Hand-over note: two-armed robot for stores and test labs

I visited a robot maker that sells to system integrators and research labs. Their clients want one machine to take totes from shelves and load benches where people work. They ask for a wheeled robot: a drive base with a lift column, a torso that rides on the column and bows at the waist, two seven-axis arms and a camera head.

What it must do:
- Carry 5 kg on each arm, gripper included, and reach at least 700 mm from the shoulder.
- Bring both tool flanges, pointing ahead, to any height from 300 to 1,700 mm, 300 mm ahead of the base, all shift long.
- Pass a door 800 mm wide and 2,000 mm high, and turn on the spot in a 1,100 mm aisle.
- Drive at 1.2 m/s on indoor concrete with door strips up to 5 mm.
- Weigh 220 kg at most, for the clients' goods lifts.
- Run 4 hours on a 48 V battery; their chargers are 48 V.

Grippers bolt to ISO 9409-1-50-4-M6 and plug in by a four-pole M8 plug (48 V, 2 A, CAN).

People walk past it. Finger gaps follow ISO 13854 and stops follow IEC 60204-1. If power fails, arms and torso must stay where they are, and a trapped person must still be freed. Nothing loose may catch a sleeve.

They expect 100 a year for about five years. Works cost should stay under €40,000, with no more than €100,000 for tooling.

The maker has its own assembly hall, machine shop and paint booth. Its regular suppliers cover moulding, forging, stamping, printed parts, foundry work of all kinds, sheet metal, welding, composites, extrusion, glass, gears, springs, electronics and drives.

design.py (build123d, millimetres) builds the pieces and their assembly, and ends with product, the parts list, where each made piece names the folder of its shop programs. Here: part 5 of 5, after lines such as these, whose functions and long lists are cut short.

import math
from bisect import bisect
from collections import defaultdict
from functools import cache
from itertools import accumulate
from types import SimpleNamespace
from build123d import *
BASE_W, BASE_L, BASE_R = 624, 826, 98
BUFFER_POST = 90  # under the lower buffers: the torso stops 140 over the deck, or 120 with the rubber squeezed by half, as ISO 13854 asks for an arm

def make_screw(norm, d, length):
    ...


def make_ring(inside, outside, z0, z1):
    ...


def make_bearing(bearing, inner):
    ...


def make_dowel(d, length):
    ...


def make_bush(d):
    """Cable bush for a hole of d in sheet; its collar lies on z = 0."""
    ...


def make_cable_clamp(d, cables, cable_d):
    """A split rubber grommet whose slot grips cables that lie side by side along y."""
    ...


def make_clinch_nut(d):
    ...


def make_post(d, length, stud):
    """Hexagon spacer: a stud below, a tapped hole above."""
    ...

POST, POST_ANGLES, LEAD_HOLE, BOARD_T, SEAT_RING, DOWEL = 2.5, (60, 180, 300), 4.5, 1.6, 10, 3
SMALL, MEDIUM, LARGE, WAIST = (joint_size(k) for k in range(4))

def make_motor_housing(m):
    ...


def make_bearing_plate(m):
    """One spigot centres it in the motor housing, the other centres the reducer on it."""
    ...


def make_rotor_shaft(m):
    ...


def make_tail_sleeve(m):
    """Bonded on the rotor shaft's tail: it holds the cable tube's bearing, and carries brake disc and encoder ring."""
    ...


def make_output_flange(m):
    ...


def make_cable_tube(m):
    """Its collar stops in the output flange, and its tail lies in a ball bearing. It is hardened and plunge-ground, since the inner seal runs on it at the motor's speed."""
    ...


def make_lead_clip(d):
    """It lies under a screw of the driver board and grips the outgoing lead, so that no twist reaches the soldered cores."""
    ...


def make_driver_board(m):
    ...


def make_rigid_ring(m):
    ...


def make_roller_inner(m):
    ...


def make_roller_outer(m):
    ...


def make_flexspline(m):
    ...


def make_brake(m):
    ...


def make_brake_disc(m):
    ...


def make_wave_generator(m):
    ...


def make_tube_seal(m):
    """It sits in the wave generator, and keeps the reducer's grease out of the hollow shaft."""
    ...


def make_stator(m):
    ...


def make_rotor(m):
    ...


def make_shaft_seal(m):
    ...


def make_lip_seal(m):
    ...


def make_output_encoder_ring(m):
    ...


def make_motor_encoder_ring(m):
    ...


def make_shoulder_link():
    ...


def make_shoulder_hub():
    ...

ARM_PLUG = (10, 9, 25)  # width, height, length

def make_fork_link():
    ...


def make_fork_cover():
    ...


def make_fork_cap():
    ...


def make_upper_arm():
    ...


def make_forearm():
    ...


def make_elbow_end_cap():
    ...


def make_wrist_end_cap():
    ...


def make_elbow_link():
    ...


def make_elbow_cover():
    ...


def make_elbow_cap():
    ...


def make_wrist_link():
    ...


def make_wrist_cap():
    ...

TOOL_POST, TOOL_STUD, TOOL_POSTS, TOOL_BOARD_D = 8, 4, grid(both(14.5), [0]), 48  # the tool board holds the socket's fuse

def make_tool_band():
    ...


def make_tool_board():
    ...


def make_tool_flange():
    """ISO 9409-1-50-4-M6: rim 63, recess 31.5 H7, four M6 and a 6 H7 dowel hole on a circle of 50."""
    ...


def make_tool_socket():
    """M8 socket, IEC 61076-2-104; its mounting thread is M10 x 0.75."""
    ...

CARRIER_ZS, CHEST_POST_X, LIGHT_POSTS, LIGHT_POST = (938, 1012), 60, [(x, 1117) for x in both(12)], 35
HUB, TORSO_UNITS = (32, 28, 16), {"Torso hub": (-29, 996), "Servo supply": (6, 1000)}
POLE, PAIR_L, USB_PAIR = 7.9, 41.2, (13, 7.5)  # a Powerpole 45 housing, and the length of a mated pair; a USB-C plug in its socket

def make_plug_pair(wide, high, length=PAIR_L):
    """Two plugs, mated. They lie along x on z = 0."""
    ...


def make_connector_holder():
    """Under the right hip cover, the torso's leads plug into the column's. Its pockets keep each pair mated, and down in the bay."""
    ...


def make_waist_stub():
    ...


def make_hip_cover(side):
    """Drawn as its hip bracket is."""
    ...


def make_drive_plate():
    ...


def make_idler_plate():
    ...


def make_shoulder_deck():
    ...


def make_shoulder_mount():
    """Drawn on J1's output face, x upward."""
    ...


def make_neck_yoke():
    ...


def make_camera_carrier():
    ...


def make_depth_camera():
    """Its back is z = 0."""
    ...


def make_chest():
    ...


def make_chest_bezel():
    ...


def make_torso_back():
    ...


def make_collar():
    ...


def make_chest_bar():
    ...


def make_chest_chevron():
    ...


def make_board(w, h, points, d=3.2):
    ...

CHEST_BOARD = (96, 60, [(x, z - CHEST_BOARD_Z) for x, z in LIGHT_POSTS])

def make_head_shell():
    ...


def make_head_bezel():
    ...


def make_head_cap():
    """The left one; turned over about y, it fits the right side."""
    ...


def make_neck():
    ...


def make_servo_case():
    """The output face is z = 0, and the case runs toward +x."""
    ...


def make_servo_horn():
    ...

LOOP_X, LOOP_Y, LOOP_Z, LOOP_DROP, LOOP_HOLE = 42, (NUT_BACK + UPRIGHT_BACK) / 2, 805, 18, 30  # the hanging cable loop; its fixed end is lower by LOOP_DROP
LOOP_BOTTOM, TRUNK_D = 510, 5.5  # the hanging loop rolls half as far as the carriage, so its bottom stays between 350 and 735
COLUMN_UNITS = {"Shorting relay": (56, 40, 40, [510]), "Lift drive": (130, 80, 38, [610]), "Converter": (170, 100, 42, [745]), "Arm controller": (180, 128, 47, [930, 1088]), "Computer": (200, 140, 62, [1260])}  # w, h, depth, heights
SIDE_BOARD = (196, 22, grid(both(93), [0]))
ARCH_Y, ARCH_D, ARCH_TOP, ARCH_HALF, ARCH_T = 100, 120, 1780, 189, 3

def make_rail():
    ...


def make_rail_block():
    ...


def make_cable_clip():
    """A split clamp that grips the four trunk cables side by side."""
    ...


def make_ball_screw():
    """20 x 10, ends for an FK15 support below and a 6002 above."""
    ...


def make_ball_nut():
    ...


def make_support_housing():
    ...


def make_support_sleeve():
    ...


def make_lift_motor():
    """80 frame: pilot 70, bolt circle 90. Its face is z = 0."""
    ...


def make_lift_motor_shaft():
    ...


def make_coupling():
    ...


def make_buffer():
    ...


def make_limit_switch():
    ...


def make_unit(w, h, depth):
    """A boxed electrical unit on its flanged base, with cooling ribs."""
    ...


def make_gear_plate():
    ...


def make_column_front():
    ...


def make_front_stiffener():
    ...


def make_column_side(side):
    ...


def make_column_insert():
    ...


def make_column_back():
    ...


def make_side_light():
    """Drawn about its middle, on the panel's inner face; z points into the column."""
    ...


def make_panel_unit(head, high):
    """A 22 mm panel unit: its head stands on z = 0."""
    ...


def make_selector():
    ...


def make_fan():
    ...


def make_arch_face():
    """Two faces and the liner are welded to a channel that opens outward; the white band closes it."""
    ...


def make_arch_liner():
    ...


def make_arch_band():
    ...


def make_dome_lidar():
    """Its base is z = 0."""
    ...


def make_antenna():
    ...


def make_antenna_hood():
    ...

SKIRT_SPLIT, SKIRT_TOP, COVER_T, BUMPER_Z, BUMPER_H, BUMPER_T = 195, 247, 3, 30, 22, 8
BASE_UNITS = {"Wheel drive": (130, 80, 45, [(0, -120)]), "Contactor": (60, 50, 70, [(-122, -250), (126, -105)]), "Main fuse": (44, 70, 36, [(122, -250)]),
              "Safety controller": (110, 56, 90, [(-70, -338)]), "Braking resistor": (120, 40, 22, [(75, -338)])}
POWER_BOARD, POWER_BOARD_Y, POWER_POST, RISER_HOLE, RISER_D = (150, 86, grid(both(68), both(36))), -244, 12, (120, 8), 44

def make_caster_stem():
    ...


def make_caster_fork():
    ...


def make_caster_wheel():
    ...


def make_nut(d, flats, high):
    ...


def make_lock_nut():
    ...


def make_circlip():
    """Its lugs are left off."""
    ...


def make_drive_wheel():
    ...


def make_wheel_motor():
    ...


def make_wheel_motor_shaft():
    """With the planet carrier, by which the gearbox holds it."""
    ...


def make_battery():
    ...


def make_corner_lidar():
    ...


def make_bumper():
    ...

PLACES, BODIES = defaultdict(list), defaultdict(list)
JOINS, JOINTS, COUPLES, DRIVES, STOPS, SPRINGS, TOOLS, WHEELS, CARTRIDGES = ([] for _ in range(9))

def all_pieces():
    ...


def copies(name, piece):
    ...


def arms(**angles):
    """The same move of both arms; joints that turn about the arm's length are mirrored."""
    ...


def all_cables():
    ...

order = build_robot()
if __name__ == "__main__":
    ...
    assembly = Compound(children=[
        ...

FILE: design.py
        *copies("Gear plate", make_gear_plate()),  # Gear plate
        *copies("Column front", make_column_front()),  # Column front
        *copies("Front stiffener", make_front_stiffener()),  # Front stiffener
        *copies("Left column side", make_column_side(1)),  # Left column side
        *copies("Right column side", make_column_side(-1)),  # Right column side
        *copies("Column insert", make_column_insert()),  # Column insert
        *copies("Column back", make_column_back()),  # Column back
        *copies("Side light", make_side_light()),  # Side light
        *copies("Side light board", make_board(*SIDE_BOARD)),  # Side light board
        *copies("Arch face", make_arch_face()),  # Arch face
        *copies("Arch liner", make_arch_liner()),  # Arch liner
        *copies("Arch band", make_arch_band()),  # Arch band
        *copies("Antenna hood", make_antenna_hood()),  # Antenna hood
        *copies("Waist stub", make_waist_stub()),  # Waist stub
        *copies("Left hip cover", make_hip_cover(1)),  # Left hip cover
        *copies("Right hip cover", make_hip_cover(-1)),  # Right hip cover
        *copies("Drive plate", make_drive_plate()),  # Drive plate

        *copies("Idler plate", make_idler_plate()),  # Idler plate
        *copies("Shoulder deck", make_shoulder_deck()),  # Shoulder deck
        *copies("Shoulder mount", make_shoulder_mount()),  # Shoulder mount
        *copies("Neck yoke", make_neck_yoke()),  # Neck yoke
        *copies("Camera carrier", make_camera_carrier()),  # Camera carrier
        *copies("Chest light board", make_board(*CHEST_BOARD)),  # Chest light board
        *copies("Chest", make_chest()),  # Chest
        *copies("Chest bezel", make_chest_bezel()),  # Chest bezel
        *copies("Chest bar", make_chest_bar()),  # Chest bar
        *copies("Chest chevron", make_chest_chevron()),  # Chest chevron
        *copies("Torso back", make_torso_back()),  # Torso back
        *copies("Collar", make_collar()),  # Collar
        *copies("Neck", make_neck()),  # Neck
        *copies("Head shell", make_head_shell()),  # Head shell
        *copies("Head bezel", make_head_bezel()),  # Head bezel
        *copies("Head cap", make_head_cap()),  # Head cap
        *copies("Shoulder hub", make_shoulder_hub()),  # Shoulder hub
        *copies("Shoulder link", make_shoulder_link()),  # Shoulder link
        *copies("Fork link", make_fork_link()),  # Fork link
        *copies("Fork cover", make_fork_cover()),  # Fork cover
        *copies("Fork cap", make_fork_cap()),  # Fork cap
        *copies("Upper arm", make_upper_arm()),  # Upper arm
        *copies("Elbow end cap", make_elbow_end_cap()),  # Elbow end cap
        *copies("Elbow link", make_elbow_link()),  # Elbow link
        *copies("Elbow cover", make_elbow_cover()),  # Elbow cover
        *copies("Elbow cap", make_elbow_cap()),  # Elbow cap
        *copies("Forearm", make_forearm()),  # Forearm
        *copies("Wrist end cap", make_wrist_end_cap()),  # Wrist end cap
        *copies("Wrist link", make_wrist_link()),  # Wrist link
        *copies("Wrist cap", make_wrist_cap()),  # Wrist cap
        *copies("Tool band", make_tool_band()),  # Tool band
        *copies("Tool flange", make_tool_flange()),  # Tool flange
        *copies("Caster stem", make_caster_stem()),  # Caster stem
        *copies("Caster fork", make_caster_fork()),  # Caster fork
        *copies("Caster wheel", make_caster_wheel()),  # Caster wheel
        *copies("Wheel motor", make_wheel_motor()),  # Wheel motor
        *copies("Wheel motor shaft", make_wheel_motor_shaft()),  # Wheel motor shaft
        *copies("Drive wheel", make_drive_wheel()),  # Drive wheel
        *copies("Circlip", make_circlip()),  # Circlip
        *copies("Pivot washer", make_ring(9, 28, 0, 3)),  # Pivot washer
        *copies("Corner lidar", make_corner_lidar()),  # Corner lidar
        *copies("Battery", make_battery()),  # Battery
        *copies("Wheel drive", make_unit(*BASE_UNITS["Wheel drive"][:3])),  # Wheel drive
        *copies("Contactor", make_unit(*BASE_UNITS["Contactor"][:3])),  # Contactor
        *copies("Main fuse", make_unit(*BASE_UNITS["Main fuse"][:3])),  # Main fuse
        *copies("Safety controller", make_unit(*BASE_UNITS["Safety controller"][:3])),  # Safety controller
        *copies("Braking resistor", make_unit(*BASE_UNITS["Braking resistor"][:3])),  # Braking resistor
        *copies("Power board post", make_post(3, POWER_POST, 6)),  # Power board post
        *copies("Contact edge", make_bumper()),  # Contact edge
        *copies("Rail", make_rail()),  # Rail
        *copies("Rail block", make_rail_block()),  # Rail block
        *copies("Cable bush 10", make_bush(10)),  # Cable bush 10
        *copies("Cable bush 16", make_bush(16)),  # Cable bush 16
        *copies("Cable bush 30", make_bush(LOOP_HOLE)),  # Cable bush 30
        *copies("Cable bush 44", make_bush(RISER_D)),  # Cable bush 44
        *copies("Cable clamp", make_cable_clamp(LOOP_HOLE, 4, TRUNK_D)),  # Cable clamp
        *copies("Cable clip", make_cable_clip()),  # Cable clip
        *copies("Antenna", make_antenna()),  # Antenna
        *copies("Limit switch", make_limit_switch()),  # Limit switch
        *copies("Screw support", make_support_housing()),  # Screw support
        *copies("Support sleeve", make_support_sleeve()),  # Support sleeve
        *copies("Ball screw", make_ball_screw()),  # Ball screw
        *copies("Ball nut", make_ball_nut()),  # Ball nut
        *copies("Coupling", make_coupling()),  # Coupling
        *copies("Lift motor", make_lift_motor()),  # Lift motor
        *copies("Lift motor shaft", make_lift_motor_shaft()),  # Lift motor shaft
        *copies("Buffer", make_buffer()),  # Buffer
        *copies("Buffer post", make_post(6, BUFFER_POST, 12)),  # Buffer post
        *copies("Lift drive", make_unit(*COLUMN_UNITS["Lift drive"][:3])),  # Lift drive
        *copies("Shorting relay", make_unit(*COLUMN_UNITS["Shorting relay"][:3])),  # Shorting relay
        *copies("Converter", make_unit(*COLUMN_UNITS["Converter"][:3])),  # Converter
        *copies("Arm controller", make_unit(*COLUMN_UNITS["Arm controller"][:3])),  # Arm controller
        *copies("Computer", make_unit(*COLUMN_UNITS["Computer"][:3])),  # Computer
        *copies("Dome lidar", make_dome_lidar()),  # Dome lidar
        *copies("Fan", make_fan()),  # Fan
        *copies("Stop button", make_panel_unit(40, 30)),  # Stop button
        *copies("Main switch", make_panel_unit(26, 13)),  # Main switch
        *copies("Charging socket", make_panel_unit(30, 16)),  # Charging socket
        *copies("Brake release button", make_panel_unit(28, 13)),  # Brake release button
        *copies("Release selector", make_selector()),  # Release selector
        *copies("Panel nut", make_nut(22, 25, 4)),  # Panel nut
        *copies("Torso hub", make_unit(*HUB)),  # Torso hub
        *copies("Servo supply", make_unit(*HUB)),  # Servo supply
        *copies("Hip connector", make_plug_pair(2 * POLE, 2 * POLE)),  # Hip connector
        *copies("Hub connector", make_plug_pair(2 * POLE, POLE)),  # Hub connector
        *copies("USB connector", make_plug_pair(*USB_PAIR)),  # USB connector
        *copies("Connector holder", make_connector_holder()),  # Connector holder
        *copies("Arm plug", make_plug_pair(*ARM_PLUG)),  # Arm plug
        *copies("Lead clip 17", make_lead_clip(MEDIUM.lead)),  # Lead clip 17
        *copies("Lead clip 20", make_lead_clip(LARGE.lead)),  # Lead clip 20
        *copies("Tool board", make_tool_board()),  # Tool board
        *copies("Tool board post", make_post(POST, TOOL_POST, TOOL_STUD)),  # Tool board post
        *copies("Light post", make_post(3, LIGHT_POST, 6)),  # Light post
        *copies("Depth camera", make_depth_camera()),  # Depth camera
        *copies("Servo case", make_servo_case()),  # Servo case
        *copies("Servo horn", make_servo_horn()),  # Servo horn
        *copies("Tool socket", make_tool_socket()),  # Tool socket
        *copies("Motor housing 32", make_motor_housing(WAIST)),  # Motor housing 32
        *copies("Bearing plate 32", make_bearing_plate(WAIST)),  # Bearing plate 32
        *copies("Rotor shaft 32", make_rotor_shaft(WAIST)),  # Rotor shaft 32
        *copies("Output flange 32", make_output_flange(WAIST)),  # Output flange 32
        *copies("Cable tube 32", make_cable_tube(WAIST)),  # Cable tube 32
        *copies("Tail sleeve 32", make_tail_sleeve(WAIST)),  # Tail sleeve 32
        *copies("Tube seal 32", make_tube_seal(WAIST)),  # Tube seal 32
        *copies("Driver board 32", make_driver_board(WAIST)),  # Driver board 32
        *copies("Stator 32", make_stator(WAIST)),  # Stator 32
        *copies("Rotor 32", make_rotor(WAIST)),  # Rotor 32
        *copies("Shaft seal 32", make_shaft_seal(WAIST)),  # Shaft seal 32
        *copies("Wave generator 32", make_wave_generator(WAIST)),  # Wave generator 32
        *copies("Flexspline 32", make_flexspline(WAIST)),  # Flexspline 32
        *copies("Rigid ring 32", make_rigid_ring(WAIST)),  # Rigid ring 32
        *copies("Roller outer ring 32", make_roller_outer(WAIST)),  # Roller outer ring 32
        *copies("Roller inner ring 32", make_roller_inner(WAIST)),  # Roller inner ring 32
        *copies("Brake 32", make_brake(WAIST)),  # Brake 32
        *copies("Brake disc 32", make_brake_disc(WAIST)),  # Brake disc 32
        *copies("Motor encoder ring 32", make_motor_encoder_ring(WAIST)),  # Motor encoder ring 32
        *copies("Output encoder ring 32", make_output_encoder_ring(WAIST)),  # Output encoder ring 32
        *copies("Board post 32", make_post(POST, WAIST.post_l, 6)),  # Board post 32
        *copies("Motor housing 20", make_motor_housing(LARGE)),  # Motor housing 20
        *copies("Bearing plate 20", make_bearing_plate(LARGE)),  # Bearing plate 20
        *copies("Rotor shaft 20", make_rotor_shaft(LARGE)),  # Rotor shaft 20
        *copies("Output flange 20", make_output_flange(LARGE)),  # Output flange 20
        *copies("Cable tube 20", make_cable_tube(LARGE)),  # Cable tube 20
        *copies("Tail sleeve 20", make_tail_sleeve(LARGE)),  # Tail sleeve 20
        *copies("Tube seal 20", make_tube_seal(LARGE)),  # Tube seal 20
        *copies("Driver board 20", make_driver_board(LARGE)),  # Driver board 20
        *copies("Stator 20", make_stator(LARGE)),  # Stator 20
        *copies("Rotor 20", make_rotor(LARGE)),  # Rotor 20
        *copies("Shaft seal 20", make_shaft_seal(LARGE)),  # Shaft seal 20
        *copies("Lip seal 20", make_lip_seal(LARGE)),  # Lip seal 20
        *copies("Wave generator 20", make_wave_generator(LARGE)),  # Wave generator 20
        *copies("Flexspline 20", make_flexspline(LARGE)),  # Flexspline 20
        *copies("Rigid ring 20", make_rigid_ring(LARGE)),  # Rigid ring 20
        *copies("Roller outer ring 20", make_roller_outer(LARGE)),  # Roller outer ring 20
        *copies("Roller inner ring 20", make_roller_inner(LARGE)),  # Roller inner ring 20
        *copies("Brake 20", make_brake(LARGE)),  # Brake 20
        *copies("Brake disc 20", make_brake_disc(LARGE)),  # Brake disc 20
        *copies("Motor encoder ring 20", make_motor_encoder_ring(LARGE)),  # Motor encoder ring 20
        *copies("Output encoder ring 20", make_output_encoder_ring(LARGE)),  # Output encoder ring 20
        *copies("Board post 20", make_post(POST, LARGE.post_l, 6)),  # Board post 20
        *copies("Motor housing 17", make_motor_housing(MEDIUM)),  # Motor housing 17
        *copies("Bearing plate 17", make_bearing_plate(MEDIUM)),  # Bearing plate 17
        *copies("Rotor shaft 17", make_rotor_shaft(MEDIUM)),  # Rotor shaft 17
        *copies("Output flange 17", make_output_flange(MEDIUM)),  # Output flange 17
        *copies("Cable tube 17", make_cable_tube(MEDIUM)),  # Cable tube 17
        *copies("Tail sleeve 17", make_tail_sleeve(MEDIUM)),  # Tail sleeve 17
        *copies("Tube seal 17", make_tube_seal(MEDIUM)),  # Tube seal 17
        *copies("Driver board 17", make_driver_board(MEDIUM)),  # Driver board 17
        *copies("Stator 17", make_stator(MEDIUM)),  # Stator 17
        *copies("Rotor 17", make_rotor(MEDIUM)),  # Rotor 17
        *copies("Shaft seal 17", make_shaft_seal(MEDIUM)),  # Shaft seal 17
        *copies("Lip seal 17", make_lip_seal(MEDIUM)),  # Lip seal 17
        *copies("Wave generator 17", make_wave_generator(MEDIUM)),  # Wave generator 17
        *copies("Flexspline 17", make_flexspline(MEDIUM)),  # Flexspline 17
        *copies("Rigid ring 17", make_rigid_ring(MEDIUM)),  # Rigid ring 17
        *copies("Roller outer ring 17", make_roller_outer(MEDIUM)),  # Roller outer ring 17
        *copies("Roller inner ring 17", make_roller_inner(MEDIUM)),  # Roller inner ring 17
        *copies("Brake 17", make_brake(MEDIUM)),  # Brake 17
        *copies("Brake disc 17", make_brake_disc(MEDIUM)),  # Brake disc 17
        *copies("Motor encoder ring 17", make_motor_encoder_ring(MEDIUM)),  # Motor encoder ring 17
        *copies("Output encoder ring 17", make_output_encoder_ring(MEDIUM)),  # Output encoder ring 17
        *copies("Board post 17", make_post(POST, MEDIUM.post_l, 6)),  # Board post 17
        *copies("Motor housing 14", make_motor_housing(SMALL)),  # Motor housing 14
        *copies("Bearing plate 14", make_bearing_plate(SMALL)),  # Bearing plate 14
        *copies("Rotor shaft 14", make_rotor_shaft(SMALL)),  # Rotor shaft 14
        *copies("Output flange 14", make_output_flange(SMALL)),  # Output flange 14
        *copies("Cable tube 14", make_cable_tube(SMALL)),  # Cable tube 14
        *copies("Tail sleeve 14", make_tail_sleeve(SMALL)),  # Tail sleeve 14
        *copies("Tube seal 14", make_tube_seal(SMALL)),  # Tube seal 14
        *copies("Driver board 14", make_driver_board(SMALL)),  # Driver board 14
        *copies("Stator 14", make_stator(SMALL)),  # Stator 14
        *copies("Rotor 14", make_rotor(SMALL)),  # Rotor 14
        *copies("Shaft seal 14", make_shaft_seal(SMALL)),  # Shaft seal 14
        *copies("Lip seal 14", make_lip_seal(SMALL)),  # Lip seal 14
        *copies("Wave generator 14", make_wave_generator(SMALL)),  # Wave generator 14
        *copies("Flexspline 14", make_flexspline(SMALL)),  # Flexspline 14
        *copies("Rigid ring 14", make_rigid_ring(SMALL)),  # Rigid ring 14
        *copies("Roller outer ring 14", make_roller_outer(SMALL)),  # Roller outer ring 14
        *copies("Roller inner ring 14", make_roller_inner(SMALL)),  # Roller inner ring 14
        *copies("Brake 14", make_brake(SMALL)),  # Brake 14
        *copies("Brake disc 14", make_brake_disc(SMALL)),  # Brake disc 14
        *copies("Motor encoder ring 14", make_motor_encoder_ring(SMALL)),  # Motor encoder ring 14
        *copies("Output encoder ring 14", make_output_encoder_ring(SMALL)),  # Output encoder ring 14
        *copies("Board post 14", make_post(POST, SMALL.post_l, 6)),  # Board post 14
        *copies("Bearing 6002 inner ring", make_bearing(6002, True)),  # Bearing 6002 inner ring
        *copies("Bearing 6002 outer ring", make_bearing(6002, False)),  # Bearing 6002 outer ring
        *copies("Bearing 6005 inner ring", make_bearing(6005, True)),  # Bearing 6005 inner ring
        *copies("Bearing 6005 outer ring", make_bearing(6005, False)),  # Bearing 6005 outer ring
        *copies("Bearing 6701 inner ring", make_bearing(6701, True)),  # Bearing 6701 inner ring
        *copies("Bearing 6701 outer ring", make_bearing(6701, False)),  # Bearing 6701 outer ring
        *copies("Bearing 6702 inner ring", make_bearing(6702, True)),  # Bearing 6702 inner ring
        *copies("Bearing 6702 outer ring", make_bearing(6702, False)),  # Bearing 6702 outer ring
        *copies("Bearing 6704 inner ring", make_bearing(6704, True)),  # Bearing 6704 inner ring
        *copies("Bearing 6704 outer ring", make_bearing(6704, False)),  # Bearing 6704 outer ring
        *copies("Bearing 6706 inner ring", make_bearing(6706, True)),  # Bearing 6706 inner ring
        *copies("Bearing 6706 outer ring", make_bearing(6706, False)),  # Bearing 6706 outer ring
        *copies("Bearing 6803 inner ring", make_bearing(6803, True)),  # Bearing 6803 inner ring
        *copies("Bearing 6803 outer ring", make_bearing(6803, False)),  # Bearing 6803 outer ring
        *copies("Bearing 6804 inner ring", make_bearing(6804, True)),  # Bearing 6804 inner ring
        *copies("Bearing 6804 outer ring", make_bearing(6804, False)),  # Bearing 6804 outer ring
        *copies("Bearing 6805 inner ring", make_bearing(6805, True)),  # Bearing 6805 inner ring
        *copies("Bearing 6805 outer ring", make_bearing(6805, False)),  # Bearing 6805 outer ring
        *copies("Bearing 6808 inner ring", make_bearing(6808, True)),  # Bearing 6808 inner ring
        *copies("Bearing 6808 outer ring", make_bearing(6808, False)),  # Bearing 6808 outer ring
        *copies("Bearing 6908 inner ring", make_bearing(6908, True)),  # Bearing 6908 inner ring
        *copies("Bearing 6908 outer ring", make_bearing(6908, False)),  # Bearing 6908 outer ring
        *copies("Blanking screw M4x5", make_screw("ISO4026", 4, 5)),  # Blanking screw M4x5
        *copies("Button screw M3x6", make_screw("ISO7380", 3, 6)),  # Button screw M3x6
        *copies("Button screw M3x8", make_screw("ISO7380", 3, 8)),  # Button screw M3x8
        *copies("Button screw M3x10", make_screw("ISO7380", 3, 10)),  # Button screw M3x10
        *copies("Button screw M3x12", make_screw("ISO7380", 3, 12)),  # Button screw M3x12
        *copies("Button screw M3x14", make_screw("ISO7380", 3, 14)),  # Button screw M3x14
        *copies("Button screw M3x20", make_screw("ISO7380", 3, 20)),  # Button screw M3x20
        *copies("Button screw M4x8", make_screw("ISO7380", 4, 8)),  # Button screw M4x8
        *copies("Button screw M4x16", make_screw("ISO7380", 4, 16)),  # Button screw M4x16
        *copies("Button screw M6x16", make_screw("ISO7380", 6, 16)),  # Button screw M6x16
        *copies("Button screw M8x20", make_screw("ISO7380", 8, 20)),  # Button screw M8x20
        *copies("Cap screw M2.5x6", make_screw("ISO4762", 2.5, 6)),  # Cap screw M2.5x6
        *copies("Cap screw M2.5x8", make_screw("ISO4762", 2.5, 8)),  # Cap screw M2.5x8
        *copies("Cap screw M2.5x10", make_screw("ISO4762", 2.5, 10)),  # Cap screw M2.5x10
        *copies("Cap screw M3x6", make_screw("ISO4762", 3, 6)),  # Cap screw M3x6
        *copies("Cap screw M3x8", make_screw("ISO4762", 3, 8)),  # Cap screw M3x8
        *copies("Cap screw M3x10", make_screw("ISO4762", 3, 10)),  # Cap screw M3x10
        *copies("Cap screw M3x20", make_screw("ISO4762", 3, 20)),  # Cap screw M3x20
        *copies("Cap screw M3x25", make_screw("ISO4762", 3, 25)),  # Cap screw M3x25
        *copies("Cap screw M3x30", make_screw("ISO4762", 3, 30)),  # Cap screw M3x30
        *copies("Cap screw M4x6", make_screw("ISO4762", 4, 6)),  # Cap screw M4x6
        *copies("Cap screw M4x8", make_screw("ISO4762", 4, 8)),  # Cap screw M4x8
        *copies("Cap screw M4x10", make_screw("ISO4762", 4, 10)),  # Cap screw M4x10
        *copies("Cap screw M4x12", make_screw("ISO4762", 4, 12)),  # Cap screw M4x12
        *copies("Cap screw M5x8", make_screw("ISO4762", 5, 8)),  # Cap screw M5x8
        *copies("Cap screw M5x12", make_screw("ISO4762", 5, 12)),  # Cap screw M5x12
        *copies("Cap screw M5x16", make_screw("ISO4762", 5, 16)),  # Cap screw M5x16
        *copies("Cap screw M5x20", make_screw("ISO4762", 5, 20)),  # Cap screw M5x20
        *copies("Cap screw M5x40", make_screw("ISO4762", 5, 40)),  # Cap screw M5x40
        *copies("Cap screw M5x50", make_screw("ISO4762", 5, 50)),  # Cap screw M5x50
        *copies("Cap screw M6x16", make_screw("ISO4762", 6, 16)),  # Cap screw M6x16
        *copies("Cap screw M6x20", make_screw("ISO4762", 6, 20)),  # Cap screw M6x20
        *copies("Cap screw M6x30", make_screw("ISO4762", 6, 30)),  # Cap screw M6x30
        *copies("Cap screw M6x40", make_screw("ISO4762", 6, 40)),  # Cap screw M6x40
        *copies("Cap screw M8x16", make_screw("ISO4762", 8, 16)),  # Cap screw M8x16
        *copies("Cap screw M8x25", make_screw("ISO4762", 8, 25)),  # Cap screw M8x25
        *copies("Cap screw M10x25", make_screw("ISO4762", 10, 25)),  # Cap screw M10x25
        *copies("Clinch nut M3", make_clinch_nut(3)),  # Clinch nut M3
        *copies("Clinch nut M4", make_clinch_nut(4)),  # Clinch nut M4
        *copies("Dowel 3x12", make_dowel(3, 12)),  # Dowel 3x12
        *copies("Dowel 3x20", make_dowel(3, 20)),  # Dowel 3x20
        *copies("Dowel 6x20", make_dowel(6, 20)),  # Dowel 6x20
        *copies("Lock nut M12", make_lock_nut()),  # Lock nut M12
        *copies("Sunk screw M3x8", make_screw("ISO10642", 3, 8)),  # Sunk screw M3x8
        *copies("Sunk screw M4x10", make_screw("ISO10642", 4, 10)),  # Sunk screw M4x10
        *copies("Sunk screw M5x14", make_screw("ISO10642", 5, 14)),  # Sunk screw M5x14
        *copies("Sunk screw M6x20", make_screw("ISO10642", 6, 20)),  # Sunk screw M6x20
        *copies("Tapping screw 2.9x9.5", make_screw("TAPPING", 2.9, 9.5)),  # Tapping screw 2.9x9.5
        *copies("Tapping screw 2.9x19", make_screw("TAPPING", 2.9, 19)),  # Tapping screw 2.9x19
        *copies("Tapping screw 4.8x16", make_screw("TAPPING", 4.8, 16)),  # Tapping screw 4.8x16
        *copies("Washer M6", make_ring(6.4, 12, 0, 1.6)),  # Washer M6
        *copies("Washer M12", make_ring(13, 24, 0, 2.5)),  # Washer M12
    ])
    product = {
        "name": "Wheeled dual-arm robot with a lift column",
        "yearly": 100,
        "pieces": all_pieces(),
        "bodies": dict(BODIES),
        "joins": JOINS,
        "joints": JOINTS,
        "stops": STOPS,
        "couples": COUPLES,
        "drives": DRIVES,
        "springs": SPRINGS,
        "tools": TOOLS,
        "rolls": {"along": [0, -1, 0], "wheels": WHEELS, "driven_by": "left wheel"},  # both wheels drive, and steer by their difference
        # Rails: battery 48 V. Its fuse block gives 80 A to the drives, 15 A to the converter, 25 A to the charging socket and 3 A to the brake release.
        # The main switch turns the converter on: 24 V 10 A for computer, safety controller, contactor coils, lidars, fan and side lights; 12 V 10 A for
        # the torso hub, cameras and chest lights. No motor hangs on these.
        # Drive bus, 48 V, behind two contactors in series: the power board fuses the wheel drive (25 A, both brakes), the braking resistor (15 A), the lift drive
        # with its brake, shorting relay and limit switches and the right arm's controller (30 A), and the left arm's controller, which also feeds the waist (30 A).
        # Each arm and the waist have an outlet of 20 A, 40 A peak, with CAN FD, through a 45 A connector at the hip and from driver board to driver board. One shoulder joint draws 6 A at rated torque and top speed
        # and 11 A at its peak, an elbow joint 5 and 8, a wrist joint 2 and 4, the waist 7 and 11. Up to J3 the cores are 1.5 mm2, to J4 1 mm2, each lead soldered into the board that it leaves and ending in an XT30 plug (20 A, 40 A peak);
        # the wrist's are 0.75 mm2, on two contacts a pole (13 A). The leads into J3 and J5 part at an arm plug (two contacts a pole, 25 A). All are loose fine-stranded cores in a braid, threaded before their plugs are fitted.
        # Each board drives its motor through soldered leads (waist, J1 and J2 10 A, J3 and J4 5 A, J5 to J7 3 A; up to 2.6 times that at peak), reads the winding's thermistor
        # and both encoder rings, and opens its brake with 11 W and holds it with 3. The tool board ends each arm's chain, and feeds the 4 A tool socket through a fast 3 A fuse;
        # the servo supply (12 V 5 A for head pan and tilt) ends the waist's.
        # Stops: wheel drive, lift drive and both arm controllers each have a stop line of their own from the safety controller, with two channels out and the standstill signal back; the computer has no part in it.
        # A lidar field or a contact edge makes the safety controller stop all axes on their motors and watch them stand (IEC 60204-1, category 2); the base slows at 1 m/s2. An arm controller
        # checks standstill on both encoders of each joint. If a standstill signal is late or lost, the drives' torque and the controllers' outlets are cut and both contactors open.
        # The stop button stops the axes likewise, and each channel then opens its own contactor (category 1), so that all 20 axes lose power and the brakes close at rest. A welded contact
        # shows at its mirror contact and bars the restart. With the torso raised or bowed, the base keeps to 0.3 m/s; within 210 of the deck, the lift keeps to 20 mm/s and 140 N.
        # Brake release: while its button is held, the 3 A feed (144 W) goes on to the power board's release inlet, and through an inrush limiter and a diode to the bus behind the open contactors.
        # It also goes through the selector (left arm, right arm, waist up, lift up) to one rescue input, which wakes that group alone. No brake opens on a free load:
        # an arm's boards first short their windings, so that it sinks at 4 deg/s at most and can be pushed aside (120 W); waist and lift take up the weight on their motors, and then
        # only rise, at 5 deg/s and 20 mm/s (100 and 80 W). When the button is let go, the brakes close. Whenever the lift drive is off, the shorting relay bridges the lift motor's windings,
        # so that even with a failed brake the loaded torso sinks at about 10 mm/s. With a flat battery the charger gives the feed; the wheel brakes have hand levers under the deck plate.
        # Only the battery's heavy leads are single; every other cable holds all its cores, with their plugs and ties left off
        "cables": all_cables(),
        "order": order,
        "show": [
            {"move": {"left wheel": 220, "right wheel": -220, "head tilt": 25, **arms(J1=30, J2=25, J4=-20, J6=80)}, "seconds": 1.3},
            {"move": {"lift": -130, "waist": 25, **arms(J1=60, J2=20, J3=-20, J4=-30, J5=90, J6=30, J7=60)}, "seconds": 1.3},
            {"move": {"lift": 400, "waist": 0, "head tilt": -10, "head pan": 50, **arms(J1=45, J4=10)}, "seconds": 1.8},
            {"move": {"lift": 0, "head tilt": 0, "head pan": 0, "left wheel": 0, "right wheel": 0, **arms(J1=0, J2=0, J3=0, J4=0, J5=0, J6=0, J7=0)}, "seconds": 1.6},
        ],
        "spec": {
            "grams": 190000,
            "size": [BASE_W + 2 * BUMPER_T, None, ARCH_TOP],
            "volts": 48,
            "run_hours": 4,
            "mates": [[tool["on"], "PCD 50"] for tool in TOOLS],
        },
    }
